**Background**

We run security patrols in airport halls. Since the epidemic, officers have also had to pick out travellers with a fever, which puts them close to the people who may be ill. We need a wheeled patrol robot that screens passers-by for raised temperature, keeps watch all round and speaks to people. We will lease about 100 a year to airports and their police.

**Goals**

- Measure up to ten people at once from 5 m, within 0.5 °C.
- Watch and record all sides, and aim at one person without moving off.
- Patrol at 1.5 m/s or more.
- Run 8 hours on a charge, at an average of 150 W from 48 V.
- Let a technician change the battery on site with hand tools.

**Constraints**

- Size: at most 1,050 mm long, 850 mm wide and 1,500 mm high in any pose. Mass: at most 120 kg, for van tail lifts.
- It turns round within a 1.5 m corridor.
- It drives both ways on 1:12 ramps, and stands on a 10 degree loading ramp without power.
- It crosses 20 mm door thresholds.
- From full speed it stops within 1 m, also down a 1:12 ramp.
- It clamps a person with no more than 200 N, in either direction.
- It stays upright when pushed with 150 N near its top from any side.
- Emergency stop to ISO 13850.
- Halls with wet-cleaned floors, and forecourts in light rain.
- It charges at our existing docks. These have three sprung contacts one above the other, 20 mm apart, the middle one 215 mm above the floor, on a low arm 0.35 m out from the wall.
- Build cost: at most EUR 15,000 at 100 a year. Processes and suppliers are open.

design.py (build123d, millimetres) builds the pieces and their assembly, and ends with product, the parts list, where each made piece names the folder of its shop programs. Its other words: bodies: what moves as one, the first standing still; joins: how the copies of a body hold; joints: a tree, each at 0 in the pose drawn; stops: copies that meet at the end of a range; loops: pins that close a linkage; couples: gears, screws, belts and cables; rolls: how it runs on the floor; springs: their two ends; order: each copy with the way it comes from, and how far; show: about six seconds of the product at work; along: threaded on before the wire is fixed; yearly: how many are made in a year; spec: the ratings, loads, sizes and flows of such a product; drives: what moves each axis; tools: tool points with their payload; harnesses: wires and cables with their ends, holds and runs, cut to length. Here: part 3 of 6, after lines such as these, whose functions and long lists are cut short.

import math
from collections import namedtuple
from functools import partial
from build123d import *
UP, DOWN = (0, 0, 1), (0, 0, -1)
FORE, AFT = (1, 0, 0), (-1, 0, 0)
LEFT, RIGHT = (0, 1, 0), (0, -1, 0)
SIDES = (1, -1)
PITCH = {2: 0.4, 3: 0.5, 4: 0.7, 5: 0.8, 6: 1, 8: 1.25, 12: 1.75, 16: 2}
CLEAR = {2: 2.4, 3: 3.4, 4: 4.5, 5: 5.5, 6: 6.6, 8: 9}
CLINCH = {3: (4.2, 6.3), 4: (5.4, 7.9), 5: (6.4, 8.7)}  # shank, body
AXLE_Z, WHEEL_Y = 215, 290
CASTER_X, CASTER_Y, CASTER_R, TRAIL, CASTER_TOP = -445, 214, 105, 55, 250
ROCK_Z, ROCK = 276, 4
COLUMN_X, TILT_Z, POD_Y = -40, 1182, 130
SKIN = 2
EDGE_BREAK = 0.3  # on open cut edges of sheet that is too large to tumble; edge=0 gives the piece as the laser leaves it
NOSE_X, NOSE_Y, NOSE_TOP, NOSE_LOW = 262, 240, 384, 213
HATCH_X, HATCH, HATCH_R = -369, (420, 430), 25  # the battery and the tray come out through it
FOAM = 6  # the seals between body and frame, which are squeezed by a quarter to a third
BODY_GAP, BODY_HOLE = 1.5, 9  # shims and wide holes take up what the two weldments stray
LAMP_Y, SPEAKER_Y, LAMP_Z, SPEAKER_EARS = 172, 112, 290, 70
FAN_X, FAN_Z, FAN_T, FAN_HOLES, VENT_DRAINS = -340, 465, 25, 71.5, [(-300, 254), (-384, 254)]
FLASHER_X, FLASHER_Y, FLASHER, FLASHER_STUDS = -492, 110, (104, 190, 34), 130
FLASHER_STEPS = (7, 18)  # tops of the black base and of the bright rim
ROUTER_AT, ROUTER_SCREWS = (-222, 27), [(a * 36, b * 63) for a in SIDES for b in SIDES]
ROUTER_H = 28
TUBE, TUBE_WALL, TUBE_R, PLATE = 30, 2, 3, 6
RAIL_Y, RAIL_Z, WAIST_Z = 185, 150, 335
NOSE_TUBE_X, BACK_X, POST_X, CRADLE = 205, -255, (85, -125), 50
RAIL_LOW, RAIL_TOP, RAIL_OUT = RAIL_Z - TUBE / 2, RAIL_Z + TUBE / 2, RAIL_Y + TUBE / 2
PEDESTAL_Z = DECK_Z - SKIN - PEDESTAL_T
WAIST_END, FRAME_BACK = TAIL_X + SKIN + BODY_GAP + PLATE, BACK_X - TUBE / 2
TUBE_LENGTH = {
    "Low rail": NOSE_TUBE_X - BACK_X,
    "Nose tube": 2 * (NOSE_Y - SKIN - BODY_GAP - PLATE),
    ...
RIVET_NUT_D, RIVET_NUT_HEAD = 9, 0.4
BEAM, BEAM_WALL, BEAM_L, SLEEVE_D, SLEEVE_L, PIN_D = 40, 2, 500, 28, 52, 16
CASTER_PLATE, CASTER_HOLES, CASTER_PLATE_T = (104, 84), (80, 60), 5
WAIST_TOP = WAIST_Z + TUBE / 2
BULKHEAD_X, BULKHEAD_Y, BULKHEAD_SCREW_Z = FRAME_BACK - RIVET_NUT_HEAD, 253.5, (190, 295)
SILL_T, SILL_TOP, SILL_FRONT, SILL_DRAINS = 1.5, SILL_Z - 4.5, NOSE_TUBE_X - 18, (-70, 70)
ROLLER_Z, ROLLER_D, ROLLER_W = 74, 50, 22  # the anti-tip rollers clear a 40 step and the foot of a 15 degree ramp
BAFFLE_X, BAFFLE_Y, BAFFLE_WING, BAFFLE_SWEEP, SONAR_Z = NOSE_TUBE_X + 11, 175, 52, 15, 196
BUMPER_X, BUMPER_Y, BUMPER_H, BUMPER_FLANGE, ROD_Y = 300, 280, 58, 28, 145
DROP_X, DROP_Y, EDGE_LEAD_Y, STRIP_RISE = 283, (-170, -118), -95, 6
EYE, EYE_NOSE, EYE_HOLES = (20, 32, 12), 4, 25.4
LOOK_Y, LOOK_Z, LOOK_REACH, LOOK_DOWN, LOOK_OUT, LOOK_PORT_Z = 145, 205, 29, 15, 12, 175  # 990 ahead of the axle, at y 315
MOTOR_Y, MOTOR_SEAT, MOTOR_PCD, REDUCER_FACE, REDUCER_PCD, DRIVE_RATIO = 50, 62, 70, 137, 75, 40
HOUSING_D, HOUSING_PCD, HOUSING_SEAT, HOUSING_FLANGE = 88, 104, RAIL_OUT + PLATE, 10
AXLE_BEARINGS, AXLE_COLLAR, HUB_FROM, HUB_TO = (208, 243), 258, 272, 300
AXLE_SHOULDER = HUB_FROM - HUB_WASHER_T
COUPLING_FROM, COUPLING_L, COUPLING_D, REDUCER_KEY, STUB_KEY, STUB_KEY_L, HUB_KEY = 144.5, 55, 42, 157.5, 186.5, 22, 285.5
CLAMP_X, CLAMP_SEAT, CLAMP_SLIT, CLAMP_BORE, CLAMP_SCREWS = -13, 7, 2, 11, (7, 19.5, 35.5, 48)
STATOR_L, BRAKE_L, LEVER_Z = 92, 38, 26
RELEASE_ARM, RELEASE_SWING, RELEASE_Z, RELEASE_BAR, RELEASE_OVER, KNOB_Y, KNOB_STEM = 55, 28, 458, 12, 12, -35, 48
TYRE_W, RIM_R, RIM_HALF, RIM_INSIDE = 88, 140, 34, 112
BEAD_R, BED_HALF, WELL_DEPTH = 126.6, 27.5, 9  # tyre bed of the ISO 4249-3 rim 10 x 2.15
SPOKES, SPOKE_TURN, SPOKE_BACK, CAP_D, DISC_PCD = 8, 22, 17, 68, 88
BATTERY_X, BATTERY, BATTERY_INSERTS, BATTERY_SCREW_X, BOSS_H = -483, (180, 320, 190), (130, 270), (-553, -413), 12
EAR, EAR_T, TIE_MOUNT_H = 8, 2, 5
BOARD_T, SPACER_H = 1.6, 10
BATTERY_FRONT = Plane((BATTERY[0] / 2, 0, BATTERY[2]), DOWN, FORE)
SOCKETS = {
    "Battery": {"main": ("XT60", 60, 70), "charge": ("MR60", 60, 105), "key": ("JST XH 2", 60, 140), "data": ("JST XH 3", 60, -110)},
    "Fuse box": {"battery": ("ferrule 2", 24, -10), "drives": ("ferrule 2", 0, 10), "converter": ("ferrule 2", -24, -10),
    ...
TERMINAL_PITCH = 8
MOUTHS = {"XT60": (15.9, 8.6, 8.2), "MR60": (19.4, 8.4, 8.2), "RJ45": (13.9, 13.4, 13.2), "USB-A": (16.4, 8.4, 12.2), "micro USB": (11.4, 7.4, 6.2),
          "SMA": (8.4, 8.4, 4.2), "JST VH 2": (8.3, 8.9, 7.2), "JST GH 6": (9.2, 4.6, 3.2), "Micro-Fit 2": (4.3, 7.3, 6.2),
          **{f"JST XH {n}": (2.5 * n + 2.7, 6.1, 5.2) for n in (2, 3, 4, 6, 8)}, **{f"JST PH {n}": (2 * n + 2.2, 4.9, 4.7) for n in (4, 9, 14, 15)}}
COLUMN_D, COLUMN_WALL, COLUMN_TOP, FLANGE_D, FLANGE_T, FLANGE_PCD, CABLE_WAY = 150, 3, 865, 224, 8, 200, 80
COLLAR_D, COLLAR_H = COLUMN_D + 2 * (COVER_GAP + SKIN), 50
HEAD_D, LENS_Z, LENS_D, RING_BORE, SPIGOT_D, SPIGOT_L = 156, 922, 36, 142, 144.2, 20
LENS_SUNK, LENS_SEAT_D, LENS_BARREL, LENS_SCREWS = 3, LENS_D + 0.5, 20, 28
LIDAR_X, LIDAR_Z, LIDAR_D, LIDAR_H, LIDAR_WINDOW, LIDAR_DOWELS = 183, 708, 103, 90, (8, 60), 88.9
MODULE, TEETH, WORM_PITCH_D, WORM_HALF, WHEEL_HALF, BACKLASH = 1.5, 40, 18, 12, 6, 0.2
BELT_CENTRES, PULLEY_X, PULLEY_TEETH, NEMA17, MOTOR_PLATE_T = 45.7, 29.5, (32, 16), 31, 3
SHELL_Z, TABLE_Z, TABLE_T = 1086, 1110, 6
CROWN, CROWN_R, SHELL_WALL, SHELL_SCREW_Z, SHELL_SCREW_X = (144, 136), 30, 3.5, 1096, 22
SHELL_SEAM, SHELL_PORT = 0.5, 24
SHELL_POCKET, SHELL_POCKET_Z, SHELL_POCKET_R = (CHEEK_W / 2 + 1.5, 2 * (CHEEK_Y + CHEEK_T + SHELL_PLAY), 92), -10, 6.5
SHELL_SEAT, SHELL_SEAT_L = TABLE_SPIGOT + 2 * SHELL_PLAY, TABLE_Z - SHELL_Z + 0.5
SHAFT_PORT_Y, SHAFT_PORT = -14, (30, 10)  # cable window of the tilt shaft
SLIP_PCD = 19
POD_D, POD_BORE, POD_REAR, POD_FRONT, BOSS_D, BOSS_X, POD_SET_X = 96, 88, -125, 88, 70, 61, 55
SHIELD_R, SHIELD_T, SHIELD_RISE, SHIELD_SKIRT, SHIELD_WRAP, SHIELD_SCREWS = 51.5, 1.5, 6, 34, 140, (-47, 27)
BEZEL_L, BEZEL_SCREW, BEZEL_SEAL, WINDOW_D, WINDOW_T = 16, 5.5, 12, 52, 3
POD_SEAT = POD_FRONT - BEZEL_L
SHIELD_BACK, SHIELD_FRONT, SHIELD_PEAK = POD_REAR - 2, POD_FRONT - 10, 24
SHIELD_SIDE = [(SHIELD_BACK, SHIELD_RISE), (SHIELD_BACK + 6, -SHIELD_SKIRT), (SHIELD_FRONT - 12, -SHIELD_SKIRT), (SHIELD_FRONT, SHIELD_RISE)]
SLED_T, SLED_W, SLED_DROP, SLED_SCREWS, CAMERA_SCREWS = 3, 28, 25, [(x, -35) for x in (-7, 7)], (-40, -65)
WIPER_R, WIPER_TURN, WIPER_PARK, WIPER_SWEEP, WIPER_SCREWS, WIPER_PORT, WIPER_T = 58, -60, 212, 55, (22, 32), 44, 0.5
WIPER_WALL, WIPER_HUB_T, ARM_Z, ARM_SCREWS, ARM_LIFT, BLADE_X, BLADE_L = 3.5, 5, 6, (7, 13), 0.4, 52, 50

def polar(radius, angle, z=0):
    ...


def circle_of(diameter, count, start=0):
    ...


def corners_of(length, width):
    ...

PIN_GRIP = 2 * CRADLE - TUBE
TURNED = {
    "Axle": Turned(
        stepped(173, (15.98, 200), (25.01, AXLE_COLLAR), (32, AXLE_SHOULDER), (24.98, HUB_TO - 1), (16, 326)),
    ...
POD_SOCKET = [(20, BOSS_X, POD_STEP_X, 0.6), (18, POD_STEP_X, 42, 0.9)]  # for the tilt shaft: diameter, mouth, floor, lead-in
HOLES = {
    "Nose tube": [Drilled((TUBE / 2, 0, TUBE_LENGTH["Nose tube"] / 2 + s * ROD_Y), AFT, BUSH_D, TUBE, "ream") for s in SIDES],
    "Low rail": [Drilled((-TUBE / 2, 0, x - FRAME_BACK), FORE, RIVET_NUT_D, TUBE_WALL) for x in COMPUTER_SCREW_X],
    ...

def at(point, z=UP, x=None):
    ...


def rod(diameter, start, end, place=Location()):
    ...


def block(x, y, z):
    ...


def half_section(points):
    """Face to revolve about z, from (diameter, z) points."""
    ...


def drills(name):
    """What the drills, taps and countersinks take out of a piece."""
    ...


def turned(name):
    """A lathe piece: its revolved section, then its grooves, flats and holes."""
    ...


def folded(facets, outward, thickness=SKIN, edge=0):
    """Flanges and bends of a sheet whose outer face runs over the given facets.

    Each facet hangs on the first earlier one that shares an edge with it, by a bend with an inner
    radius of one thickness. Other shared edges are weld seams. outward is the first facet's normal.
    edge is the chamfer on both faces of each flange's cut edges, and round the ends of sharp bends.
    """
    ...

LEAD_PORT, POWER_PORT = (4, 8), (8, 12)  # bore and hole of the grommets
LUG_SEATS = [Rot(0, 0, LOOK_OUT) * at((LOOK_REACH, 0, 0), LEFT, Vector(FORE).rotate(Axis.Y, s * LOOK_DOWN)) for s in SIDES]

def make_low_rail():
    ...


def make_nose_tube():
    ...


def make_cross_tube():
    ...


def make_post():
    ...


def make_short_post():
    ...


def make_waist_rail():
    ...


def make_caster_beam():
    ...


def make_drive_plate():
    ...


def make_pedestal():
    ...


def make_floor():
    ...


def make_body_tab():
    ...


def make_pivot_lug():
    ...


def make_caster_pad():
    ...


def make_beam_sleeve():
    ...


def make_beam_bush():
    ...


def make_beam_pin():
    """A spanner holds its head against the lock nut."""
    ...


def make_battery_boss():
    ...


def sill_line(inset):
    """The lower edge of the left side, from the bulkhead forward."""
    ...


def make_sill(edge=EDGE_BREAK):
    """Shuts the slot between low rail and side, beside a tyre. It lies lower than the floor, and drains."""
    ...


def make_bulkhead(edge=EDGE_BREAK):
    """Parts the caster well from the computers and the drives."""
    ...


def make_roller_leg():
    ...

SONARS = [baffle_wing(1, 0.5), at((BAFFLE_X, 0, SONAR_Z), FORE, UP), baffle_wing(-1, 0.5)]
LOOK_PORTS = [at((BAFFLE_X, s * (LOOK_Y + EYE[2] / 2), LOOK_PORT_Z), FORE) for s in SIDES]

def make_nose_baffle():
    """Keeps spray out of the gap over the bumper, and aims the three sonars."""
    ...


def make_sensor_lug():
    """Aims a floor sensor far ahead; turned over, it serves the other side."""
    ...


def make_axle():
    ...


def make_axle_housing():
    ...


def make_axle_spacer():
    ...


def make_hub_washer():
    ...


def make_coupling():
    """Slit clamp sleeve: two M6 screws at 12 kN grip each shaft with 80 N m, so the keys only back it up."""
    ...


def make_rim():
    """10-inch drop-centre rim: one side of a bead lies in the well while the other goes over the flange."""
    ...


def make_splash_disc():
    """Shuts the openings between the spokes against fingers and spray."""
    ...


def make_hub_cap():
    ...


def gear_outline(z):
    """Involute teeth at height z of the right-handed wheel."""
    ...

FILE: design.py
def make_worm_wheel():
    outside, bore, _ = TURNED["Worm wheel"]
    with BuildPart() as wheel:
        add(Solid.make_loft([gear_outline(-WHEEL_HALF), gear_outline(WHEEL_HALF)], ruled=True))
        revolve(half_section([(0, WHEEL_HALF), *outside[2:], (0, outside[-1][1])]), Axis.Z)
        revolve(half_section([(0, bore[0][1]), *bore, (0, bore[-1][1])]), Axis.Z, mode=Mode.SUBTRACT)
        add(drills("Worm wheel"), mode=Mode.SUBTRACT)
    return wheel.part


def head_form(inset):
    """The head: round at the turntable, flowing into a barrel about the tilt axis."""
    low, waist = TABLE_Z - TILT_Z, -34
    with BuildPart() as form:
        for k in range(7):
            ease = (k / 6) ** 2 * (3 - k / 3)
            length, width, radius = (a + (b - a) * ease for a, b in zip((HEAD_D, HEAD_D, HEAD_D / 2 - 1), (*CROWN, CROWN_R)))
            with BuildSketch(Plane.XY.offset(low + (waist - low) * k / 6)):
                RectangleRounded(length - 2 * inset, width - 2 * inset, radius - inset)
        loft()
        extrude(form.faces().sort_by(Axis.Z)[0], TABLE_Z - SHELL_Z)
        with BuildSketch(mode=Mode.PRIVATE) as crown:
            RectangleRounded(CROWN[0] - 2 * inset, CROWN[1] - 2 * inset, CROWN_R - inset)
        extrude(crown.sketch, waist)
        revolve(crown.sketch.face().split(Plane.YZ, Keep.BOTTOM), Axis.Y, 180)
    return form.part


def head_shell_casting():
    with BuildPart() as shell:
        add(head_form(0))
        add(head_form(SHELL_WALL), mode=Mode.SUBTRACT)
        split(bisect_by=Plane.YZ.offset(SHELL_SEAM))
        add(rod(SHELL_PORT, -HEAD_D, HEAD_D, at((0, 0, 0), LEFT)), mode=Mode.SUBTRACT)
    return shell.part


def make_head_shell():
    with BuildPart() as shell:
        add(head_shell_casting())
        with BuildSketch(Plane.YZ), Locations((0, SHELL_POCKET_Z)):
            RectangleRounded(*SHELL_POCKET[1:], SHELL_POCKET_R)
        extrude(amount=SHELL_POCKET[0], mode=Mode.SUBTRACT)
        add(rod(SHELL_SEAT, 0, SHELL_SEAT_L, Pos(0, 0, SHELL_Z - TILT_Z) * Rot(0, 0, 180)), mode=Mode.SUBTRACT)
        add(drills("Head shell"), mode=Mode.SUBTRACT)
    return shell.part


def pod_outside():
    """A pod looks along z; its boss points along x, toward the head."""
    with BuildPart() as pod:
        add(rod(POD_D, POD_REAR, POD_FRONT, Rot(0, 0, 45)))
        fillet(pod.edges().sort_by(Axis.Z)[0], 14)
        add(rod(BOSS_D, 0, BOSS_X, at((0, 0, 0), FORE)))
        add([rod(12, 0, SHIELD_R, at((0, 0, z), AFT)) for z in SHIELD_SCREWS])
        blends = pod.edges().filter_by(GeomType.BSPLINE)
        fillet(blends.filter_by(lambda edge: edge.center().X > 0), 3)
        fillet(blends.filter_by(lambda edge: edge.center().X < 0), 1.5)
    return pod.part


def pod_room(past=0):
    with BuildPart() as room:
        add(rod(POD_BORE - 1, POD_REAR + 4, POD_FRONT + past, Rot(0, 0, 45)))
        fillet(room.edges().sort_by(Axis.Z)[0], 10)
    return room.part


def pod(name):
    with BuildPart() as housing:
        add(pod_outside())
        add(pod_room(), mode=Mode.SUBTRACT)
        mouth = [(0, POD_SEAT), (POD_BORE, POD_SEAT), (POD_BORE, POD_FRONT - 0.8), (POD_BORE + 1.6, POD_FRONT), (0, POD_FRONT)]
        revolve(half_section(mouth), Axis.Z, mode=Mode.SUBTRACT)
        for d, top, floor, edge in POD_SOCKET:
            add(revolved((d, floor), (d, top - edge), (d + 2 * edge, top)).moved(at((0, 0, 0), FORE, LEFT)), mode=Mode.SUBTRACT)
        add(drills(name), mode=Mode.SUBTRACT)
    return housing.part


def make_thermal_pod():
    return pod("Thermal pod")


def make_camera_pod():
    return pod("Camera pod")


def shield_peak(angle):
    return SHIELD_FRONT + SHIELD_PEAK * math.sin(math.radians(angle)) ** 2


def sun_shield(side):
    """A rolled hood along x, with a flat skirt on its outer side and a peak over the window."""
    outer, back, front = SHIELD_R + SHIELD_T, SHIELD_BACK, shield_peak
    section = lambda a: Wire.make_polygon([(x, side * polar(r, a)[0], SHIELD_RISE + polar(r, a)[1])
                                           for x, r in ((back, SHIELD_R), (front(a), SHIELD_R), (front(a), outer), (back, outer))])
    with BuildPart() as shield:
        add(Solid.make_loft([section(a) for a in range(0, SHIELD_WRAP + 1, 10)]))
        with BuildSketch(Plane.XZ.offset(-side * SHIELD_R)):
            Polygon(*SHIELD_SIDE, align=None)
            with Locations(*[(x, 0) for x in SHIELD_SCREWS]):
                Circle(CLEAR[3] / 2, mode=Mode.SUBTRACT)
        extrude(amount=SHIELD_T, dir=(0, side, 0))
        rims = [e for face in shield.faces().sort_by(SortBy.AREA)[-4:] for e in face.outer_wire().edges()]
        chamfer([e for e in rims if rims.count(e) == 1], EDGE_BREAK)
    return shield.part


def make_left_shield():
    return sun_shield(1)


def make_right_shield():
    return sun_shield(-1)


def make_bezel():
    return turned("Bezel")


def make_sled():
    """With the zoom block on it, it rings above 100 Hz."""
    top, face, half = -SLED_DROP, -BEZEL_L, SLED_W / 2
    across = lambda a, b: [(-half, *a), (-half, *b), (half, *b), (half, *a)]
    with BuildPart() as sled:
        add(folded([across((top, face), (top, -80)), across((top, face), (-40, face))], LEFT, SLED_T))
        add([rod(CLEAR[3], -SLED_T, 0, at((0, top, z), LEFT)) for z in CAMERA_SCREWS] + drills("Sled"), mode=Mode.SUBTRACT)
    return sled.part


def make_wiper_case():
    """Sits under the camera pod; x points away from the pod's axis."""
    inside = POD_FRONT - WIPER_WALL
    with BuildPart() as case:
        add(block((40, WIPER_R + 8), (-11, 11), (WIPER_SCREWS[0] - 6, POD_FRONT)))
        fillet(case.edges().filter_by(Axis.Z).group_by(Axis.X)[-1], 5)
        for s, angle in zip(SIDES, (WIPER_PARK, WIPER_PARK - WIPER_SWEEP)):  # posts that stop the arm
            add(rod(5, POD_FRONT - 10, POD_FRONT + WIPER_HUB_T, Pos(WIPER_R, 0) * Rot(0, 0, angle) * Pos(8, s * 8)))
        add(rod(POD_D, 0, POD_FRONT, Rot(0, 0, 90)), mode=Mode.SUBTRACT)
        add(block((40, WIPER_R + 5.1), (-6.1, 6.1), (WIPER_PORT - 7, inside)), mode=Mode.SUBTRACT)
        add([rod(3.6, inside, POD_FRONT, Pos(WIPER_R, 0)), rod(5.3, inside, inside + 2, Pos(WIPER_R, 0))], mode=Mode.SUBTRACT)
        add([rod(CLEAR[3], 40, 70, at((0, 0, z), FORE)) for z in WIPER_SCREWS], mode=Mode.SUBTRACT)
    return case.part


def make_wiper_hub():
    with BuildPart() as hub:
        with BuildSketch(), Locations((-6, 0)):
            RectangleRounded(23, 11, 2.5, align=(Align.MIN, Align.CENTER))
        extrude(amount=WIPER_HUB_T)
        add(drills("Wiper hub"), mode=Mode.SUBTRACT)
    return hub.part


def make_wiper_arm():
    """A leaf spring of 1.3 N/mm, unloaded: holder and lip lift its tip 0.7, so it presses the blade on the glass with 0.9 N."""
    with BuildPart() as arm:
        with BuildSketch() as outline:
            Polygon((3, -5.5), (BLADE_X + 4, -3), (BLADE_X + 4, 3), (3, 5.5), align=None)
            fillet(outline.vertices(), 2)
            with Locations(*[(x, 0) for x in (*ARM_SCREWS, BLADE_X)]):
                Circle(CLEAR[2] / 2, mode=Mode.SUBTRACT)
        extrude(amount=WIPER_T)
    return arm.part


# ---------------------------------------------------------------- standard parts

CAP_HEAD = {2: 3.8, 3: 5.5, 4: 7, 5: 8.5, 6: 10, 6.35: 9.5, 8: 13}
BUTTON_HEAD = {3: 5.7, 4: 7.6, 5: 9.5, 6: 10.5}
NUTS = {"ISO10511 M3": (3, 5.5, 2.4, 4), "ISO10511 M4": (4, 7, 3.2, 5),
        "ISO7040 M6": (6, 10, 5.2, 7), "ISO7040 M8": (8, 13, 6.8, 9.2), "ISO7040 M12": (12, 18, 10.8, 14.4), "ISO7040 M16": (16, 24, 14.8, 19.6),
        "ISO4035 M5x0.5": (5, 8, 2.5), "ISO4035 M8x1": (8, 13, 4), "ISO4035 M12x1": (12, 18, 6), "ISO4035 M16x1.5": (16, 24, 8)}


def screw(standard, d, length):
    if standard == "ISO4762":
        head = [(d, 0), (CAP_HEAD[d], 0), (CAP_HEAD[d], 0.9 * d), (0.9 * CAP_HEAD[d], d)]
    elif standard == "ISO7380":
        across = BUTTON_HEAD[d]
        head = [(d, 0), (across, 0), (across, 0.08 * d), (0.9 * across, 0.22 * d), (0.7 * across, 0.42 * d), (0.42 * across, 0.55 * d)]
    elif standard == "ISO10642":
        head = [(d, -0.62 * d), (2.24 * d, 0)]
    else:
        head = [(d, 0)]
    top = head[-1][1]
    with BuildPart() as bolt:
        revolve(half_section([(0, -length), (0.78 * d, -length), (d, 0.11 * d - length), *head, (0, top)]), Axis.Z)
        with BuildSketch(Plane.XY.offset(top)):
            RegularPolygon((0.45 if standard == "ISO4762" else 0.3) * d, 6)
        extrude(amount=-0.4 * d, mode=Mode.SUBTRACT)
    return bolt.part


def nut(d, flats, height, insert=0):
    with BuildPart() as hexagon:
        with BuildSketch():
            RegularPolygon(flats / 2, 6, major_radius=False)
        extrude(amount=height)
        if insert:
            revolve(half_section([(0, height), (0.94 * flats, height), (0.8 * flats, insert), (0, insert)]), Axis.Z)
        Hole(d / 2)
    return hexagon.part


def ring(bore, outside, width):
    with BuildPart() as washer:
        with BuildSketch():
            Circle(outside / 2)
            Circle(bore / 2, mode=Mode.SUBTRACT)
        extrude(amount=width)
    return washer.part


def revolved(*points):
    """A solid of revolution through (diameter, z) points, closed along its axis."""
    with BuildPart() as solid:
        revolve(half_section([(0, points[0][1]), *points, (0, points[-1][1])]), Axis.Z)
    return solid.part


def circlip(bore, outside, width, gap=4):
    with BuildPart() as clip:
        add(ring(bore, outside, width))
        add(block((0, outside), (-gap / 2, gap / 2), (0, width)), mode=Mode.SUBTRACT)
    return clip.part


def clinch_nut(d):
    shank, body = CLINCH[d]
    with BuildPart() as insert:
        revolve(half_section([(d, -0.9), (shank, -0.9), (shank, 0), (body, 0), (body, min(d / 2, 2)), (d, min(d / 2, 2))]), Axis.Z)
    return insert.part


def rivet_nut():
    with BuildPart() as insert:
        revolve(half_section([(6, -12), (RIVET_NUT_D, -12), (RIVET_NUT_D, 0), (10, 0), (10, RIVET_NUT_HEAD), (6, RIVET_NUT_HEAD)]), Axis.Z)
    return insert.part


def inner_ring(bore, outside, width):
    return ring(bore, bore + 0.32 * (outside - bore), width)


def outer_ring(bore, outside, width, flange=0):
    """With its balls and seals, which lie a little below its faces."""
    seal, land = bore + 0.32 * (outside - bore) + 0.6, outside - 0.3 * (outside - bore)
    with BuildPart() as race:
        revolve(half_section([(seal, 0.3), (land, 0.3), (land, 0), (outside, 0), (outside, width), (land, width), (land, width - 0.3), (seal, width - 0.3)]), Axis.Z)
        if flange:
            add(ring(land, flange, 1.5).moved(Pos(0, 0, width - 1.5)))
    return race.part


def lip_seal(bore, outside, width):
    with BuildPart() as seal:
        revolve(half_section([(bore, 1), (bore + 2.5, 1), (bore + 3, width - 1.5), (outside - 3, width - 1.5), (outside - 3, 0),
                              (outside, 0), (outside, width), (bore + 1, width), (bore, 2)]), Axis.Z)
    return seal.part


def o_ring(bore, cord):
    with BuildPart() as seal:
        Torus((bore + cord) / 2, cord / 2)
    return seal.part


def key(width, height, length):
    with BuildPart() as bar:
        with BuildSketch(Plane.YZ):
            SlotOverall(length, width, rotation=90)
        extrude(amount=height)
    return bar.part


def board_spacer():
    with BuildPart() as spacer:
        with BuildSketch():
            RegularPolygon(2.5, 6, major_radius=False)
        extrude(amount=SPACER_H)
        add(rod(3, -6, 0))
        add(rod(3, SPACER_H - 7, SPACER_H), mode=Mode.SUBTRACT)
    return spacer.part


def grommet(bore, hole, grip):
    with BuildPart() as eye:
        revolve(half_section([(bore, 2), (hole + 4, 2), (hole + 4, 0), (hole, 0), (hole, -grip), (hole + 2, -grip), (hole + 1, -grip - 2), (bore, -grip - 2)]), Axis.Z)
    return eye.part


def collar_seal():
    """At its free size: it is stretched 2 % onto the column, and pushed 0.7 down on the collar."""
    inner, outer = COLUMN_D - 3.2, COLLAR_D + 3
    with BuildPart() as seal:
        revolve(half_section([(inner, -0.7), (outer, -0.7), (outer, 3), (outer - 3, 4.3), (inner, 4.3)]), Axis.Z)
    return seal.part


def hatch_trim():
    """Grips the edge of the hatch; its lip keeps out water that runs under the lid."""
    with BuildPart() as trim:
        for grow, low, high, mode in ((6, -SKIN - 1.5, 1.5, Mode.ADD), (1, 0, 12, Mode.ADD), (7, 0.15 - SKIN, -0.15, Mode.SUBTRACT),
                                      (0, -SKIN, 0, Mode.ADD), (-1.5, -SKIN - 1.5, 12, Mode.SUBTRACT)):
            with BuildSketch(Plane.XY.offset(low)):
                RectangleRounded(HATCH[0] + 2 * grow, HATCH[1] + 2 * grow, HATCH_R + grow)
            extrude(amount=high - low, mode=mode)
    return trim.part


def seam_tape(y, z):
    """A length of foam tape, 1.5 thick, in the 1 mm seam between the head's shells."""
    with BuildPart() as tape:
        add(block((-0.75, 0.75), y, z))
        add(head_form(0.2), mode=Mode.INTERSECT)
        add(head_form(3.2), mode=Mode.SUBTRACT)
    return tape.part


def sill_tape():
    with BuildPart() as tape:
        with BuildSketch():
            Polygon(*sill_line(0.5)[::-1], *sill_line(10.5), align=None)
        extrude(amount=FOAM / 2, both=True)
    return tape.part


def foam_strip(length):
    """At its free thickness, along y, stuck on at z 0."""
    with BuildPart() as tape:
        Box(10, length, FOAM, align=(Align.CENTER, Align.CENTER, Align.MIN))
    return tape.part


def wiper_blade():
    """Unloaded: the window lifts it 0.3 against the arm's spring."""
    with BuildPart() as blade:
        with BuildSketch(Plane.YZ):
            Polygon((-1.5, 3), (-1.5, 2), (-0.5, 2), (-0.3, -0.3), (0.3, -0.3), (0.5, 2), (1.5, 2), (1.5, 3), align=None)
        extrude(amount=BLADE_L / 2, both=True)
    return blade.part


def blade_holder():
    with BuildPart() as holder:
        add([block((-BLADE_L / 2, BLADE_L / 2), (-1.5, 1.5), (3, 4.2)), block((-3, 3), (-3, 3), (3, ARM_Z + ARM_LIFT))])
        add(rod(2, 3, ARM_Z + ARM_LIFT), mode=Mode.SUBTRACT)
    return holder.part


def roller():
    with BuildPart() as wheel:
        add(ring(16.1, ROLLER_D, ROLLER_W - 2).moved(Pos(0, 0, 1)))
        fillet(wheel.edges().filter_by(GeomType.CIRCLE).sort_by(SortBy.RADIUS)[-2:], 5)
    return wheel.part


def cable_grip():
    with BuildPart() as grip:
        with BuildSketch():
            SlotOverall(*SHAFT_PORT)
            Circle(2.2, mode=Mode.SUBTRACT)
        extrude(amount=5)
    return grip.part


# ---------------------------------------------------------------- bought units


def tyre():
    half = TYRE_W / 2
    with BuildPart() as casing:
        with BuildSketch(Plane.XZ):
            with BuildLine():
                Polyline((RIM_R + 1, -RIM_HALF), (RIM_R + 1, -BED_HALF), (BEAD_R, -BED_HALF), (BEAD_R, BED_HALF), (RIM_R + 1, BED_HALF), (RIM_R + 1, RIM_HALF))
                for s in SIDES:
                    ThreePointArc((RIM_R + 1, s * RIM_HALF), (172, s * half), (200, s * 35))
                ThreePointArc((200, -35), (AXLE_Z, 0), (200, 35))
            make_face()
            with Locations((214, 9), (214, -9), (208, 25), (208, -25)):
                Rectangle(8, 3, mode=Mode.SUBTRACT)
        revolve(axis=Axis.Z)
    return casing.part


def caster_plate():
    with BuildPart() as plate:
        with BuildSketch():
            RectangleRounded(*CASTER_PLATE, 8)
            with GridLocations(*CASTER_HOLES, 2, 2):
                Circle(CLEAR[8] / 2, mode=Mode.SUBTRACT)
        extrude(amount=-CASTER_PLATE_T)
        add([rod(62, -10, 0), rod(20, -28, 0)])
    return plate.part


def caster_fork():
    axle = (-TRAIL, CASTER_R - CASTER_TOP)
    with BuildPart() as fork:
        with BuildSketch(Plane.XZ) as leg:
            Polygon((-28, -23), (axle[0] - 22, axle[1] - 16), (axle[0] + 12, axle[1] - 16), (30, -45), (30, -23), align=None)
            fillet(leg.vertices().group_by(Axis.Y)[0], 12)
        extrude(amount=37, both=True)
        add(block((-100, 50), (-33, 33), (-200, -29)), mode=Mode.SUBTRACT)
        add(rod(66, -23, -10.1))
        add(rod(20.1, -29, 0), mode=Mode.SUBTRACT)
        bolt = at((axle[0], 0, axle[1]), LEFT)
        add([rod(12, -46, 46, bolt), *[nut(11, 18, 7).moved(bolt * Pos(0, 0, z)) for z in (-44, 37)]])
    return fork.part


def caster_hub():
    half = [(12.1, 32.5), (34, 32.5), (38, 12), (100, 10), (112, 24), (122, 24)]
    with BuildPart() as hub:
        revolve(half_section([*half, *[(d, -z) for d, z in reversed(half)]]), Axis.Z)
        add([rod(10, -15, 15, Pos(p)) for p in circle_of(72, 4, 45)])
    return hub.part


def caster_tyre():
    with BuildPart() as tread:
        with BuildSketch(Plane.XZ) as section:
            with Locations((61, 0)):
                Rectangle(CASTER_R - 61, 56, align=(Align.MIN, Align.CENTER))
            fillet(section.vertices().group_by(Axis.X)[-1], 24)
            fillet(section.vertices().group_by(Axis.X)[0], 5)
        revolve(axis=Axis.Z)
    return tread.part


REDUCER_INPUT = at((0, 0, MOTOR_Y), FORE, UP)


def reducer_case():
    with BuildPart() as case:
        add([rod(60, 20, REDUCER_FACE), rod(59.96, REDUCER_FACE, REDUCER_FACE + 3), rod(42, 0, MOTOR_SEAT, REDUCER_INPUT)])
        with BuildSketch(Plane.XY.offset(REDUCER_FACE)):
            RectangleRounded(70, 70, 8)
            with PolarLocations(REDUCER_PCD / 2, 4, 45):
                Circle(CLEAR[5] / 2, mode=Mode.SUBTRACT)
        extrude(amount=-10)
        with BuildSketch(Plane(REDUCER_INPUT).offset(MOTOR_SEAT)):
            RectangleRounded(60, 60, 4)
            with PolarLocations(MOTOR_PCD / 2, 4, 45):
                Circle(2.5, mode=Mode.SUBTRACT)
        extrude(amount=-14)
        add([rod(16.1, 39.9, REDUCER_FACE + 3), rod(24.1, 0, MOTOR_SEAT, REDUCER_INPUT), rod(50, MOTOR_SEAT - 4, MOTOR_SEAT, REDUCER_INPUT),
             rod(8, -30, 30, at((MOTOR_SEAT - 20, 0, MOTOR_Y), LEFT))], mode=Mode.SUBTRACT)
    return case.part


def reducer_output():
    with BuildPart() as shaft:
        add([rod(15.98, 40, 171), key(5, 5, STUB_KEY_L).moved(Pos(5, 0, REDUCER_KEY))])
    return shaft.part

def reducer_input():
    with BuildPart() as hub:
        add(rod(24, 8.1 - MOTOR_SEAT, -5))
        add([rod(14, -31, 0), rod(6, 0, 12, at((0, 0, -20), FORE))], mode=Mode.SUBTRACT)
    return hub.part


def servo_stator():
    with BuildPart() as stator:
        with BuildSketch():
            RectangleRounded(60, 60, 4)
            with PolarLocations(MOTOR_PCD / 2, 4, 45):
                Circle(CLEAR[5] / 2, mode=Mode.SUBTRACT)
        extrude(amount=8)
        with BuildSketch(Plane.XY.offset(8)):
            Rectangle(60, 60)
            with GridLocations(60, 60, 2, 2):
                RectangleRounded(21, 21, 5, mode=Mode.SUBTRACT)
        extrude(amount=STATOR_L - 8)
        add([rod(49.96, -3, 0), block((30, 40), (-9, 9), (70, 86))])
        add([rod(14.1, -3, STATOR_L), rod(31, 14, 80)], mode=Mode.SUBTRACT)
    return stator.part


def servo_can(height, bore_depth):
    """Brake or encoder on the motor's tail, with its cable outlet."""
    with BuildPart() as can:
        add([rod(58, 0, height), block((20, 40), (-7, 7), (8, 20))])
        add(rod(14.1, 0, bore_depth), mode=Mode.SUBTRACT)
    return can.part


def lever_blade(play=0):
    with BuildPart() as blade:
        with BuildSketch(Plane.XY.offset(LEVER_Z - play)):
            Circle(22 + play)
            SlotCenterPoint((-RELEASE_ARM / 2, 0), (-RELEASE_ARM, 0), 16)
            Circle(8, mode=Mode.SUBTRACT)
        extrude(amount=6 + 2 * play)
    return blade.part


def brake_case():
    """The ends of its slot stop the release lever."""
    with BuildPart() as case:
        add(servo_can(BRAKE_L, BRAKE_L))
        for s in SIDES:
            add(lever_blade(0.05), rotation=(0, 0, s * RELEASE_SWING / 2), mode=Mode.SUBTRACT)
    return case.part


def release_lever():
    seat = RELEASE_Z - RELEASE_BAR / 2 - (AXLE_Z + MOTOR_SEAT + STATOR_L)
    clip = seat + RELEASE_BAR + 0.2
    post = revolved((12, LEVER_Z), (12, seat), (6, seat), (6, clip), (5, clip), (5, clip + 0.75), (6, clip + 0.75), (6, clip + 2.5), (5, clip + 3))
    with BuildPart() as lever:
        add([lever_blade(), post.moved(Pos(-RELEASE_ARM, 0))])
    return lever.part


def socket_mouth(plug, x, y, z):
    """The room for a plug round the contacts, on both sides of a level face."""
    width, height, depth = MOUTHS[plug]
    contacts = Box(1.5, width - 3, 2 * depth, mode=Mode.PRIVATE) - Box(2, width, 3, mode=Mode.PRIVATE)
    return Pos(x, y, z) * (Box(height, width, 2 * depth, mode=Mode.PRIVATE) - contacts)


def socket_mouths(name, z):
    rooms = []
    for plug, x, y in SOCKETS[name].values():
        if plug in MOUTHS:
            rooms.append(socket_mouth(plug, x, y, z))
        else:
            poles = int(plug[-1])
            rooms += [rod(5.5, z - 8, z, Pos(x, y + TERMINAL_PITCH * (k - (poles - 1) / 2))) for k in range(poles)]
    return rooms


def battery():
    length, width, height = BATTERY
    with BuildPart() as pack:
        with BuildSketch(Plane.XZ), Locations((0, height / 2)):
            RectangleRounded(length, height, 4)
        extrude(amount=width / 2, both=True)
        with BuildSketch(Plane.XY.offset(height - 12)), GridLocations(0, width, 1, 2):  # handles
            RectangleRounded(112, 72, 14)
            RectangleRounded(96, 56, 8, mode=Mode.SUBTRACT)
        extrude(amount=6, both=True)
        add([rod(6, 0, 11, Pos(p)) for p in corners_of(*BATTERY_INSERTS)], mode=Mode.SUBTRACT)
        add([BATTERY_FRONT.location * room for room in socket_mouths("Battery", 0)], mode=Mode.SUBTRACT)
    return pack.part


def boxed_unit(name, unit, fins):
    """An electronic unit in its case, with a fixing ear at each end."""
    length, width, height = unit.size
    seat = Plane.XY.rotated((0, 0, unit.turn))
    with BuildPart() as case:
        with BuildSketch(seat):
            RectangleRounded(length + 4 * EAR - 2, min(width, 40), 3)
            with GridLocations(length + 2 * EAR, 0, 2, 1):
                Circle(CLEAR[4] / 2, mode=Mode.SUBTRACT)
        extrude(amount=EAR_T)
        with BuildSketch(seat):
            RectangleRounded(length, width, 4)
        extrude(amount=height)
        if fins:
            with BuildSketch(seat.offset(height)), Locations((-length / 4, 0)), GridLocations(0, (width - 10) / fins, 1, fins):
                Rectangle(length / 2, 5)
            extrude(amount=-10, mode=Mode.SUBTRACT)
        add(socket_mouths(name, height), mode=Mode.SUBTRACT)
    return case.part


def router():
    with BuildPart() as case:
        with BuildSketch():
            RectangleRounded(90, 110, 5)
        extrude(amount=-ROUTER_H)
        with BuildSketch():
            RectangleRounded(86, 140, 3)
            with Locations(*ROUTER_SCREWS):
                Circle(CLEAR[4] / 2, mode=Mode.SUBTRACT)
        extrude(amount=-EAR_T)
        add(socket_mouths("Router", -ROUTER_H), mode=Mode.SUBTRACT)
    return case.part


def tie_mount():
    """The cable lies along x, on the bridge."""
    with BuildPart() as mount:
        with BuildSketch():
            RectangleRounded(19, 19, 2)
        extrude(amount=1.5)
        add(block((-5, 5), (-3, 3), (0, TIE_MOUNT_H)))
        add(block((-2.5, 2.5), (-3, 3), (1.5, 3.5)), mode=Mode.SUBTRACT)
    return mount.part


def fan():
    with BuildPart() as frame:
        with BuildSketch():
            RectangleRounded(80, 80, 4)
            Circle(38, mode=Mode.SUBTRACT)
            Circle(16)
            with PolarLocations(27, 7):
                Rectangle(28, 7, rotation=25)
            with GridLocations(FAN_HOLES, FAN_HOLES, 2, 2):
                Circle(CLEAR[4] / 2, mode=Mode.SUBTRACT)
        extrude(amount=-FAN_T)
        add([ring(d, d + 3, 1.5).moved(Pos(0, 0, -FAN_T - 1.5)) for d in (36, 49, 62, 75)])
    return frame.part


def floor_sensor():
    """It looks along x, and can be screwed on by either side."""
    with BuildPart() as case:
        with BuildSketch():
            with Locations((EYE_NOSE, 0)):
                RectangleRounded(*EYE[:2], 1.5, align=(Align.MAX, Align.CENTER))
            with GridLocations(0, EYE_HOLES, 1, 2):
                Circle(CLEAR[3] / 2, mode=Mode.SUBTRACT)
        extrude(amount=EYE[2] / 2, both=True)
        with BuildSketch(Plane.YZ.offset(EYE_NOSE)):
            SlotOverall(18, 8)
        extrude(amount=-0.5, mode=Mode.SUBTRACT)
    return case.part


def speaker():
    with BuildPart() as driver:
        with BuildSketch():
            Circle(29)
            SlotCenterToCenter(SPEAKER_EARS, 12)
            with GridLocations(SPEAKER_EARS, 0, 2, 1):
                Circle(CLEAR[3] / 2, mode=Mode.SUBTRACT)
        extrude(amount=2)
        add(revolved((54, 2), (32, 14), (38, 14), (38, 26)))
        add(revolved((50, 0), (20, 11)), mode=Mode.SUBTRACT)
    return driver.part


def lamp():
    with BuildPart() as housing:
        add(revolved((16, -14), (16, 0), (48, 0), (48, 3), (44, 5)))
        with Locations((0, 0, 5)), PolarLocations(13, 4, 20):
            add(revolved((13, 0), (11, 2), (6, 3.5)))
        add(socket_mouth("JST XH 2", 0, 0, -14), mode=Mode.SUBTRACT)
    return housing.part


def flasher_base():
    with BuildPart() as base:
        with BuildSketch():
            RectangleRounded(*FLASHER[:2], 24)
        extrude(amount=FLASHER_STEPS[0])
        add([rod(4, -8, 0, Pos(0, s * FLASHER_STUDS / 2)) for s in SIDES])
        add(socket_mouth("JST XH 2", 0, 0, 0), mode=Mode.SUBTRACT)
    return base.part


def flasher_tier(*levels):
    with BuildPart() as tier:
        for z, inset in levels:
            with BuildSketch(Plane.XY.offset(z)):
                RectangleRounded(FLASHER[0] - 2 * inset, FLASHER[1] - 2 * inset, 22)
        loft(ruled=True)
    return tier.part


def flasher_rim():
    return flasher_tier((FLASHER_STEPS[0], 2), (FLASHER_STEPS[1], 5))


def flasher_lens():
    """With a ridge over its row of LEDs."""
    shoulder = FLASHER[2] - 3
    with BuildPart() as lens:
        add(flasher_tier((FLASHER_STEPS[1], 6), (shoulder, 12)))
        fillet(lens.edges().group_by(Axis.Z)[-1], 9)
        with BuildSketch(Plane.XY.offset(shoulder)):
            SlotOverall(FLASHER[1] - 60, 30, rotation=90)
        extrude(amount=3)
        fillet(lens.edges().group_by(Axis.Z)[-1], 2.5)
    return lens.part


def gnss_antenna():
    with BuildPart() as dome:
        add(rod(124, 0, 28))
        fillet(dome.edges().sort_by(Axis.Z)[-1], 12)
        add(rod(16, -14, 0))
    return dome.part


def touch_strip():
    with BuildPart() as strip:
        with BuildSketch(Plane.XZ) as section:
            Rectangle(28, 36, align=(Align.MIN, Align.CENTER))
            fillet(section.vertices().group_by(Axis.X)[-1], 11)
        extrude(amount=BUMPER_Y + 2, both=True)
        add(rod(8, 0, 5, at((0, EDGE_LEAD_Y, -STRIP_RISE), AFT)))
        add([rod(20, 0, 6, at((0, s * ROD_Y, -STRIP_RISE), FORE)) for s in SIDES], mode=Mode.SUBTRACT)
    return strip.part


def lidar_base():
    with BuildPart() as base:
        add([rod(LIDAR_D, 0, LIDAR_WINDOW[0]), block((-66, -48), (-7, 7), (0, LIDAR_WINDOW[0]))])
        add([rod(6.35, 0, 7.5), *[rod(4.1, 0, 6, Pos(0, s * LIDAR_DOWELS / 2)) for s in SIDES]], mode=Mode.SUBTRACT)
    return base.part


def ring_fitting(length, eye):
    """Flush camera or microphone; the two screws of its flange keep the horizon level."""
    with BuildPart() as fitting:
        add(revolved((LENS_BARREL, -length), (LENS_BARREL, 0), (LENS_D, 0), (LENS_D, LENS_SUNK), (eye + 3, LENS_SUNK), (eye, 1), (eye / 2, 2.5)))
        with Locations((0, 0, LENS_SUNK)), GridLocations(LENS_SCREWS, 0, 2, 1):
            CounterSinkHole(CLEAR[3] / 2, 3.38, LENS_SUNK, 90)
    return fitting.part


def stepper_case():
    with BuildPart() as case:
        with BuildSketch() as square:
            Rectangle(42, 42)
            chamfer(square.vertices(), 4)
        extrude(amount=-38)
        add([rod(22, 0, 2), rod(34, -50, -38)])
        add([rod(5.1, -36, 2), rod(21.4, -30.5, -8.5), *[rod(3, -5, 0, Pos(p)) for p in corners_of(NEMA17, NEMA17)]], mode=Mode.SUBTRACT)
    return case.part


def pulley_d(teeth):
    return teeth * 2 / math.pi - 0.5


def pulley(teeth, bore):
    d = pulley_d(teeth)
    with BuildPart() as wheel:
        revolve(half_section([(bore, 0), (bore + 9, 0), (bore + 9, 6.5), (d + 4, 6.5), (d + 4, 7.2), (d, 7.2), (d, 13.8), (d + 4, 13.8), (d + 4, 14.5), (bore, 14.5)]), Axis.Z)
        add(rod(3, 0, 12, at((0, 0, 3.3), LEFT)), mode=Mode.SUBTRACT)
    return wheel.part


def belt():
    large, small = (pulley_d(teeth) / 2 for teeth in PULLEY_TEETH)
    lean = math.degrees(math.asin((large - small) / BELT_CENTRES))
    with BuildPart() as band:
        for grow, mode in ((1.2, Mode.ADD), (0, Mode.SUBTRACT)):
            (a, b, _), (c, d, _) = polar(large + grow, -lean), polar(small + grow, -lean)
            with BuildSketch():
                with BuildLine():
                    upper = ThreePointArc((a, b), (0, large + grow), (-a, b))
                    lower = ThreePointArc((c, d - BELT_CENTRES), (0, -BELT_CENTRES - small - grow), (-c, d - BELT_CENTRES))
                    Line(upper @ 0, lower @ 0)
                    Line(upper @ 1, lower @ 1)
                make_face()
            extrude(amount=6, dir=UP, mode=mode)
    return band.part


def slip_ring_case():
    with BuildPart() as case:
        add([rod(25, 0, 2), rod(12.4, 0, 26)])
        add([rod(7.1, 6, 26), *[rod(CLEAR[2], 0, 2, Pos(p)) for p in circle_of(SLIP_PCD, 3, 30)]], mode=Mode.SUBTRACT)
    return case.part


def camera_block(length, lens):
    """Zoom block or thermal core behind a pod's window."""
    with BuildPart() as camera:
        with BuildSketch(Plane.XY.offset(-BEZEL_L - 8)):
            RectangleRounded(46, 2 * SLED_DROP, 4)
        extrude(amount=-length)
        add(revolved((lens, -BEZEL_L - 8), (lens, -5), (lens - 6, -5), (lens - 12, -8), (8, -6)))
        add([rod(3, 0, 6, at((0, -SLED_DROP, z), LEFT)) for z in CAMERA_SCREWS], mode=Mode.SUBTRACT)
        add(socket_mouth("JST GH 6", 0, 0, -BEZEL_L - 8 - length), mode=Mode.SUBTRACT)
    return camera.part


def d_shaft(start, end, play=0):
    with BuildPart() as shaft:
        add(rod(3 + play, start, end))
        add(block((1 + play / 2, 2), (-2, 2), (0, end)), mode=Mode.SUBTRACT)
    return shaft.part


def wiper_motor():
    with BuildPart() as case:
        add(block((-5, 5), (-6, 6), (-26, 0)))
        add(rod(3.1, -8, 0), mode=Mode.SUBTRACT)
    return case.part


# ---------------------------------------------------------------- parts list: shape, source, places and moving body

Listed = namedtuple("Listed", "shape entry places on")
PARTS = {}
STEEL, SHEET_ALU, ALU, CAST_ALU = "mild steel S235", "aluminium 5052-H32", "aluminium 6061-T6", "aluminium A356"
WHITE, BLACK, GREY = "white paint", "black paint", "dark grey paint"


def made(name, shape, material, finish, places, on="chassis", **more):
    PARTS[name] = Listed(shape, {"folder": name.lower().replace(" ", "_"), "material": material, "finish": finish, **more}, places, on)


def bought(name, what, shape, places, on="chassis", **more):
    PARTS[name] = Listed(shape, {"bought": what, **more}, places, on)


def screws(name, what, places, on="chassis", **more):
    standard, size = what.split(" M")
    bought(name, what, lambda: screw(standard, *map(int, size.split()[0].split("x"))), places, on, **more)


def nuts(name, what, places, on="chassis"):
    bought(name, what, lambda: clinch_nut(int(what[-1])) if what.startswith("CLINCH") else nut(*NUTS[what]), places, on)


def dowels(name, d, length, sunk_by, places, on="chassis"):
    shape = lambda: revolved((0.8 * d, 0), (d, 0.1 * d), (d, length - 0.1 * d), (0.8 * d, length))
    bought(name, f"ISO2338 {d}x{length}", shape, lifted(places, -sunk_by), on)


def bearings(name, what, size, places, fixed, turning):
    bought(f"{name} bearing outer", what, lambda: outer_ring(*size), places, fixed, finish="steel")
    bought(f"{name} bearing inner", what, lambda: inner_ring(*size[:3]), places, turning, finish="steel")


def thread(d, start, end, pitch=None, male=False):
    return {"male": male, "d": d, "pitch": pitch or PITCH[d], "from": start, "to": end}


def panel_fitting(name, what, shape, d, places, finish, grams, on="chassis"):
    """A unit whose threaded stem passes a 2 mm panel and is held by a thin nut."""
    pitch = 1.5 if d > 12 else 1
    bought(name, what, shape, places, on, finish=finish, grams=grams, threads=[thread(d, (0, 0, 0), (0, 0, -14 if d > 8 else -9), pitch, True)])
    nuts(f"{name} nut", f"ISO4035 M{d}x{pitch}", behind(places, SKIN), on)


def within(frames, *places):
    return [frame * place for frame in frames for place in places]


def lifted(frames, *heights):
    return within(frames, *[Pos(0, 0, z) for z in heights])


def behind(frames, depth):
    return within(frames, Pos(0, 0, -depth) * Rot(180, 0, 0))


def pattern(points, z, way=UP):
    return [at((x, y, z), way, FORE) for x, y in points]


def mouths(name, which):
    """Places of the screw heads at some of a piece's drilled holes."""
    return [at(hole.at, -Vector(hole.along)) for hole in HOLES[name][which]]


def eyes(seats, turned_over):
    """Floor sensors on a left and a right seat; one lies on its other side, so that their leads mirror."""
    return [seat * Pos(0, 0, EYE[2] / 2) * Rot(180 * (k == turned_over), 0, 0) for k, seat in enumerate(seats)]


def flipped(x, y, z):
    """A left piece, and the same piece turned over for the right side."""
    return [at((x, s * y, z), (0, 0, s), FORE) for s in SIDES]


def sided(word):
    return [f"left {word}", f"right {word}"]


HERE = [Location()]
CLIP = dict(material="spring steel", finish="blackened steel", flexible=True)
EPDM, SPONGE = dict(material="rubber EPDM", finish="black rubber"), dict(material="foam", finish="black rubber")
FLOOR_SENSOR = "laser time-of-flight range switch 12 V, 2 m, IP67, with potted lead", floor_sensor

# Frame
made("Nose tube", make_nose_tube, STEEL, BLACK, [at((NOSE_TUBE_X, -TUBE_LENGTH["Nose tube"] / 2, RAIL_Z), LEFT, FORE)])
made("Low rail", make_low_rail, STEEL, BLACK, [at((FRAME_BACK, s * RAIL_Y, RAIL_Z), FORE, UP) for s in SIDES])
made("Cross tube", make_cross_tube, STEEL, BLACK,
     [at((x, TUBE / 2 - RAIL_Y, z), LEFT, FORE) for x, z in ((BACK_X, RAIL_Z), (CASTER_X + CRADLE, WAIST_Z), (CASTER_X - CRADLE, WAIST_Z))])
made("Post", make_post, STEEL, BLACK, [Pos(x, s * RAIL_Y, RAIL_TOP) for x in POST_X for s in SIDES])
made("Short post", make_short_post, STEEL, BLACK, [Pos(BACK_X, s * RAIL_Y, RAIL_TOP) for s in SIDES])
made("Waist rail", make_waist_rail, STEEL, BLACK, [at((WAIST_END, s * RAIL_Y, WAIST_Z), FORE, UP) for s in SIDES])
made("Drive plate", make_drive_plate, STEEL, BLACK, [at((0, y, AXLE_Z), RIGHT, FORE) for y in (HOUSING_SEAT, -RAIL_OUT)])
made("Pedestal", make_pedestal, STEEL, BLACK, [Pos(0, 0, PEDESTAL_Z)])
made("Floor", make_floor, STEEL, BLACK, [Pos(0, 0, RAIL_TOP)])
made("Sill", make_sill, "steel DC01", BLACK, flipped(0, 0, SILL_TOP - SILL_T / 2))
made("Battery boss", make_battery_boss, STEEL, BLACK, [Pos(x, s * RAIL_Y, WAIST_TOP) for x in BATTERY_SCREW_X for s in SIDES])
made("Body tab", make_body_tab, STEEL, BLACK,
     [*[at((NOSE_TUBE_X, s * (NOSE_Y - SKIN - BODY_GAP - PLATE / 2), RAIL_Z), RIGHT, FORE) for s in SIDES],
      *[at((WAIST_END - PLATE / 2, s * RAIL_Y, WAIST_Z), (s, 0, 0), (0, -s, 0)) for s in SIDES]])
RIVET_NUTS = {name: within(PARTS[name].places, *mouths(name, slice(None))) for name in ("Waist rail", "Low rail", "Short post")}
bought("Rivet nut", "blind rivet nut M6, knurled, small head", rivet_nut, sum(RIVET_NUTS.values(), []),
       material="steel", finish="zinc steel", threads=[thread(6, (0, 0, RIVET_NUT_HEAD), (0, 0, -12))])
made("Pivot lug", make_pivot_lug, STEEL, BLACK, [at((CASTER_X + s * (PIN_GRIP / 2 - PLATE), 0, ROCK_Z), (s, 0, 0), (0, s, 0)) for s in SIDES])
made("Bulkhead", make_bulkhead, SHEET_ALU, "aluminium", [at((BULKHEAD_X, 0, 0), AFT, RIGHT)])
screws("Bulkhead screw", "ISO7380 M6x12", lifted(RIVET_NUTS["Short post"], RIVET_NUT_HEAD + SKIN))

# Anti-tip rollers and range sensors under the nose
LEGS = [(NOSE_TUBE_X, s * RAIL_Y, ROLLER_Z) for s in SIDES]
ROLLERS = [at(leg, (0, -s, 0)) * Pos(0, 0, PLATE / 2) for leg, s in zip(LEGS, SIDES)]
ROLLER = "anti-tip roller 50 x 20 with ball bearings on a steel sleeve, 120 kg"
SONAR = "ultrasonic range switch 12 V, flat beam, 2 m, M16 stem, IP67", lambda: revolved((16, -14), (16, 0), (22, 0), (22, 2), (19, 4), (15, 4), (15, 3.5)), 16
made("Roller leg", make_roller_leg, STEEL, BLACK, [at(leg, RIGHT, FORE) for leg in LEGS])
bought("Roller sleeve", ROLLER, lambda: ring(8.1, 16, ROLLER_W), ROLLERS, finish="steel", material="steel", grams=25)
bought("Roller", ROLLER, roller, ROLLERS, sided("roller"), finish="black plastic", grams=50)
screws("Roller screw", "ISO4762 M8x40", behind(ROLLERS, PLATE))
nuts("Roller nut", "ISO7040 M8", lifted(ROLLERS, ROLLER_W))
made("Nose baffle", make_nose_baffle, STEEL, BLACK, HERE)
panel_fitting("Nose sonar", *SONAR, SONARS, "black plastic", 18)
made("Sensor lug", make_sensor_lug, STEEL, BLACK, flipped(BAFFLE_X, LOOK_Y, LOOK_Z))
LOOK_SEATS = [place * seat for place, seat in zip(PARTS["Sensor lug"].places, LUG_SEATS)]
bought("Look-ahead sensor", *FLOOR_SENSOR, eyes(LOOK_SEATS, 1), finish="grey plastic", grams=20)
bought("Baffle grommet", "rubber grommet 4 x 8", lambda: grommet(*LEAD_PORT, SKIN), LOOK_PORTS, **EPDM)

# Rocking beam and casters; the beam's bushes are greased
PIN = at((CASTER_X + PIN_GRIP / 2, 0, ROCK_Z), AFT)
CASTERS = [Pos(CASTER_X, s * CASTER_Y, CASTER_TOP) for s in SIDES]
CASTER_AXLES = within(CASTERS, at((-TRAIL, 0, CASTER_R - CASTER_TOP), LEFT))
CASTER = "swivel castor 210 x 56, double ball race, sealed wheel bearings, 120 kg"
made("Caster beam", make_caster_beam, STEEL, BLACK, [at((CASTER_X, -BEAM_L / 2, ROCK_Z), LEFT, FORE)], "beam")
made("Caster pad", make_caster_pad, STEEL, BLACK, CASTERS, "beam")
made("Beam sleeve", make_beam_sleeve, STEEL, BLACK, [at((CASTER_X - SLEEVE_L / 2, 0, ROCK_Z), FORE)], "beam")
made("Beam bush", make_beam_bush, "phosphor bronze", "bronze", [at((CASTER_X + s * SLEEVE_L / 2, 0, ROCK_Z), (-s, 0, 0)) for s in SIDES], "beam")
made("Beam pin", make_beam_pin, "stainless steel 303", "stainless steel", [PIN])
bought("Pin washer", "ISO7089 M12", lambda: ring(13, 24, 2.5), lifted([PIN], PIN_GRIP))
nuts("Pin nut", "ISO7040 M12", lifted([PIN], PIN_GRIP + 2.5))
bought("Beam buffer", "rubber buffer 20 x 10, M6 stud", lambda: revolved((6, -12), (6, 0), (20, 0), (20, 10)),
       pattern([(CASTER_X, s * RAIL_Y) for s in SIDES], WAIST_Z - TUBE / 2 - RIVET_NUT_HEAD, DOWN), finish="black rubber", grams=11,
       threads=[thread(6, (0, 0, 0), (0, 0, -12), male=True)])
bought("Caster plate", CASTER, caster_plate, CASTERS, "beam", finish="brass", material="steel", grams=450)
bought("Caster fork", CASTER, caster_fork, CASTERS, sided("fork"), finish="brass", material="steel", grams=750)
bought("Caster hub", CASTER, caster_hub, CASTER_AXLES, sided("caster wheel"), finish="brass", material="steel", grams=450)
bought("Caster tyre", CASTER, caster_tyre, CASTER_AXLES, sided("caster wheel"), finish="black rubber", grams=750)
screws("Caster screw", "ISO4762 M8x25", within(CASTERS, *pattern(corners_of(*CASTER_HOLES), PLATE)), "beam")
nuts("Caster nut", "ISO7040 M8", behind(PARTS["Caster screw"].places, PLATE + CASTER_PLATE_T), "beam")

# Drives: 1.27 N m x 40 at 3,000 rpm gives 75 rpm, 1.7 m/s. Forward, each wheel has 30 N m, 60 peak.
# With 102 kg at 158 behind the axle and 417 high, 41 N m a wheel the other way lifts the casters, 39 on 15 degrees, so the drivers brake with 33 at most.
# The spring brakes give 0.8 x 40 = 32 N m, 35.6 with the reducer's drag; holding it on 15 degrees takes 27.8.
DRIVES = [at((0, 0, AXLE_Z), (0, s, 0), UP) for s in SIDES]
MOTORS = [Pos(0, s * MOTOR_Y, AXLE_Z + MOTOR_SEAT) for s in SIDES]
RIMS, WHEELS, ROTORS = lifted(DRIVES, WHEEL_Y), sided("wheel"), sided("rotor")
REDUCER = "right-angle planetary reducer, frame 60, two stages, 40:1, 40 N m rated, 64 N m peak"
SERVO = "brushless servo motor, frame 60, 48 V 400 W 3000 rpm, with encoder and 0.8 N m spring brake, detented hand release and release switch"
made("Axle housing", make_axle_housing, ALU, "aluminium", DRIVES)
made("Axle", make_axle, "steel C45", "steel", DRIVES, WHEELS)
made("Axle spacer", make_axle_spacer, ALU, "aluminium", lifted(DRIVES, AXLE_BEARINGS[0] + 15))
# The wheel nut's 80 N m, 25 kN, presses the hub on this washer with 18 MPa, and carries 90 N m by friction
made("Hub washer", make_hub_washer, "steel C45", "zinc steel", lifted(DRIVES, AXLE_SHOULDER), WHEELS)
made("Coupling", make_coupling, "steel C45", "blackened steel", lifted(DRIVES, COUPLING_FROM), WHEELS)
made("Rim", make_rim, CAST_ALU, "aluminium", RIMS, WHEELS)
made("Splash disc", make_splash_disc, "ASA", "black plastic", lifted(RIMS, SPOKE_BACK - SKIN), WHEELS)
made("Hub cap", make_hub_cap, ALU, "aluminium", lifted(RIMS, RIM_HALF - 2), WHEELS)
bought("Cap seal", "ORING 40.5x2", lambda: o_ring(40.5, 2), lifted(PARTS["Hub cap"].places, -5.6), WHEELS)
bought("Tyre", "foam-filled tyre 3.50-10", tyre, RIMS, WHEELS, finish="black rubber", material="rubber", grams=3600)
bearings("Axle", "BEARING 6205", (25, 52, 15), lifted(DRIVES, *AXLE_BEARINGS), "chassis", WHEELS)
bought("Axle circlip", "circlip DIN 471 25", lambda: circlip(23.9, 30, 1.2), lifted(DRIVES, AXLE_BEARINGS[0] - 1.2), WHEELS, **CLIP)
bought("Housing circlip", "circlip DIN 472 52", lambda: circlip(46, 55, 2, 10), lifted(DRIVES, AXLE_COLLAR), **CLIP)
bought("Axle seal", "lip seal 32 x 52 x 6 NBR", lambda: lip_seal(32, 52, 6), lifted(DRIVES, AXLE_COLLAR + 2.5), material="rubber NBR", finish="black rubber")
bought("Stub key", "parallel key DIN 6885 5 x 5 x 22", lambda: key(5, 5, STUB_KEY_L), within(DRIVES, Pos(5, 0, STUB_KEY)), WHEELS, material="steel")
bought("Hub key", "parallel key DIN 6885 8 x 7 x 25", lambda: key(8, 7, 25), within(DRIVES, Pos(8.5, 0, HUB_KEY)), WHEELS, material="steel")
screws("Coupling screw", "ISO4762 M6x16", within(DRIVES, *[at((CLAMP_X, CLAMP_SEAT, COUPLING_FROM + z), LEFT) for z in CLAMP_SCREWS]), WHEELS)
bought("Wheel washer", "thick washer DIN 7349 M16", lambda: ring(17, 40, 6), lifted(DRIVES, HUB_TO), WHEELS, material="steel")
nuts("Wheel nut", "ISO7040 M16", lifted(DRIVES, HUB_TO + 6), WHEELS)
screws("Disc screw", "ISO7380 M3x8", within(RIMS, *pattern(circle_of(DISC_PCD, 4, SPOKE_TURN), SPOKE_BACK - SKIN, DOWN)), WHEELS)
screws("Housing screw", "ISO4762 M6x16", within(DRIVES, *mouths("Axle housing", slice(6))))
bought("Reducer case", REDUCER, reducer_case, DRIVES, finish="aluminium", grams=1500,
       threads=[thread(5, (MOTOR_SEAT, y, MOTOR_Y + z), (MOTOR_SEAT - 14, y, MOTOR_Y + z)) for y, z in circle_of(MOTOR_PCD, 4, 45)])
bought("Reducer output", REDUCER, reducer_output, DRIVES, WHEELS, finish="steel", grams=300)
bought("Reducer input", REDUCER, reducer_input, MOTORS, ROTORS, finish="steel", grams=130, threads=[thread(6, (12, 0, -20), (7, 0, -20))])
screws("Input screw", "ISO4026 M6x4", within(MOTORS, at((11, 0, -20), FORE)), ROTORS)
screws("Reducer screw", "ISO4762 M5x20", within(DRIVES, *pattern(circle_of(REDUCER_PCD, 4, 45), REDUCER_FACE - 10, DOWN)))
bought("Drive stator", SERVO, servo_stator, MOTORS, finish=BLACK, grams=950)
bought("Drive rotor", SERVO, lambda: revolved((14, -30), (14, 15), (30, 15), (30, 79), (14, 79), (14, 139)), MOTORS, ROTORS, finish="steel", grams=400)
bought("Drive brake", SERVO, brake_case, lifted(MOTORS, STATOR_L), finish="steel", grams=400)
bought("Drive encoder", SERVO, lambda: servo_can(28, 10), lifted(MOTORS, STATOR_L + BRAKE_L), finish="black plastic", grams=90)
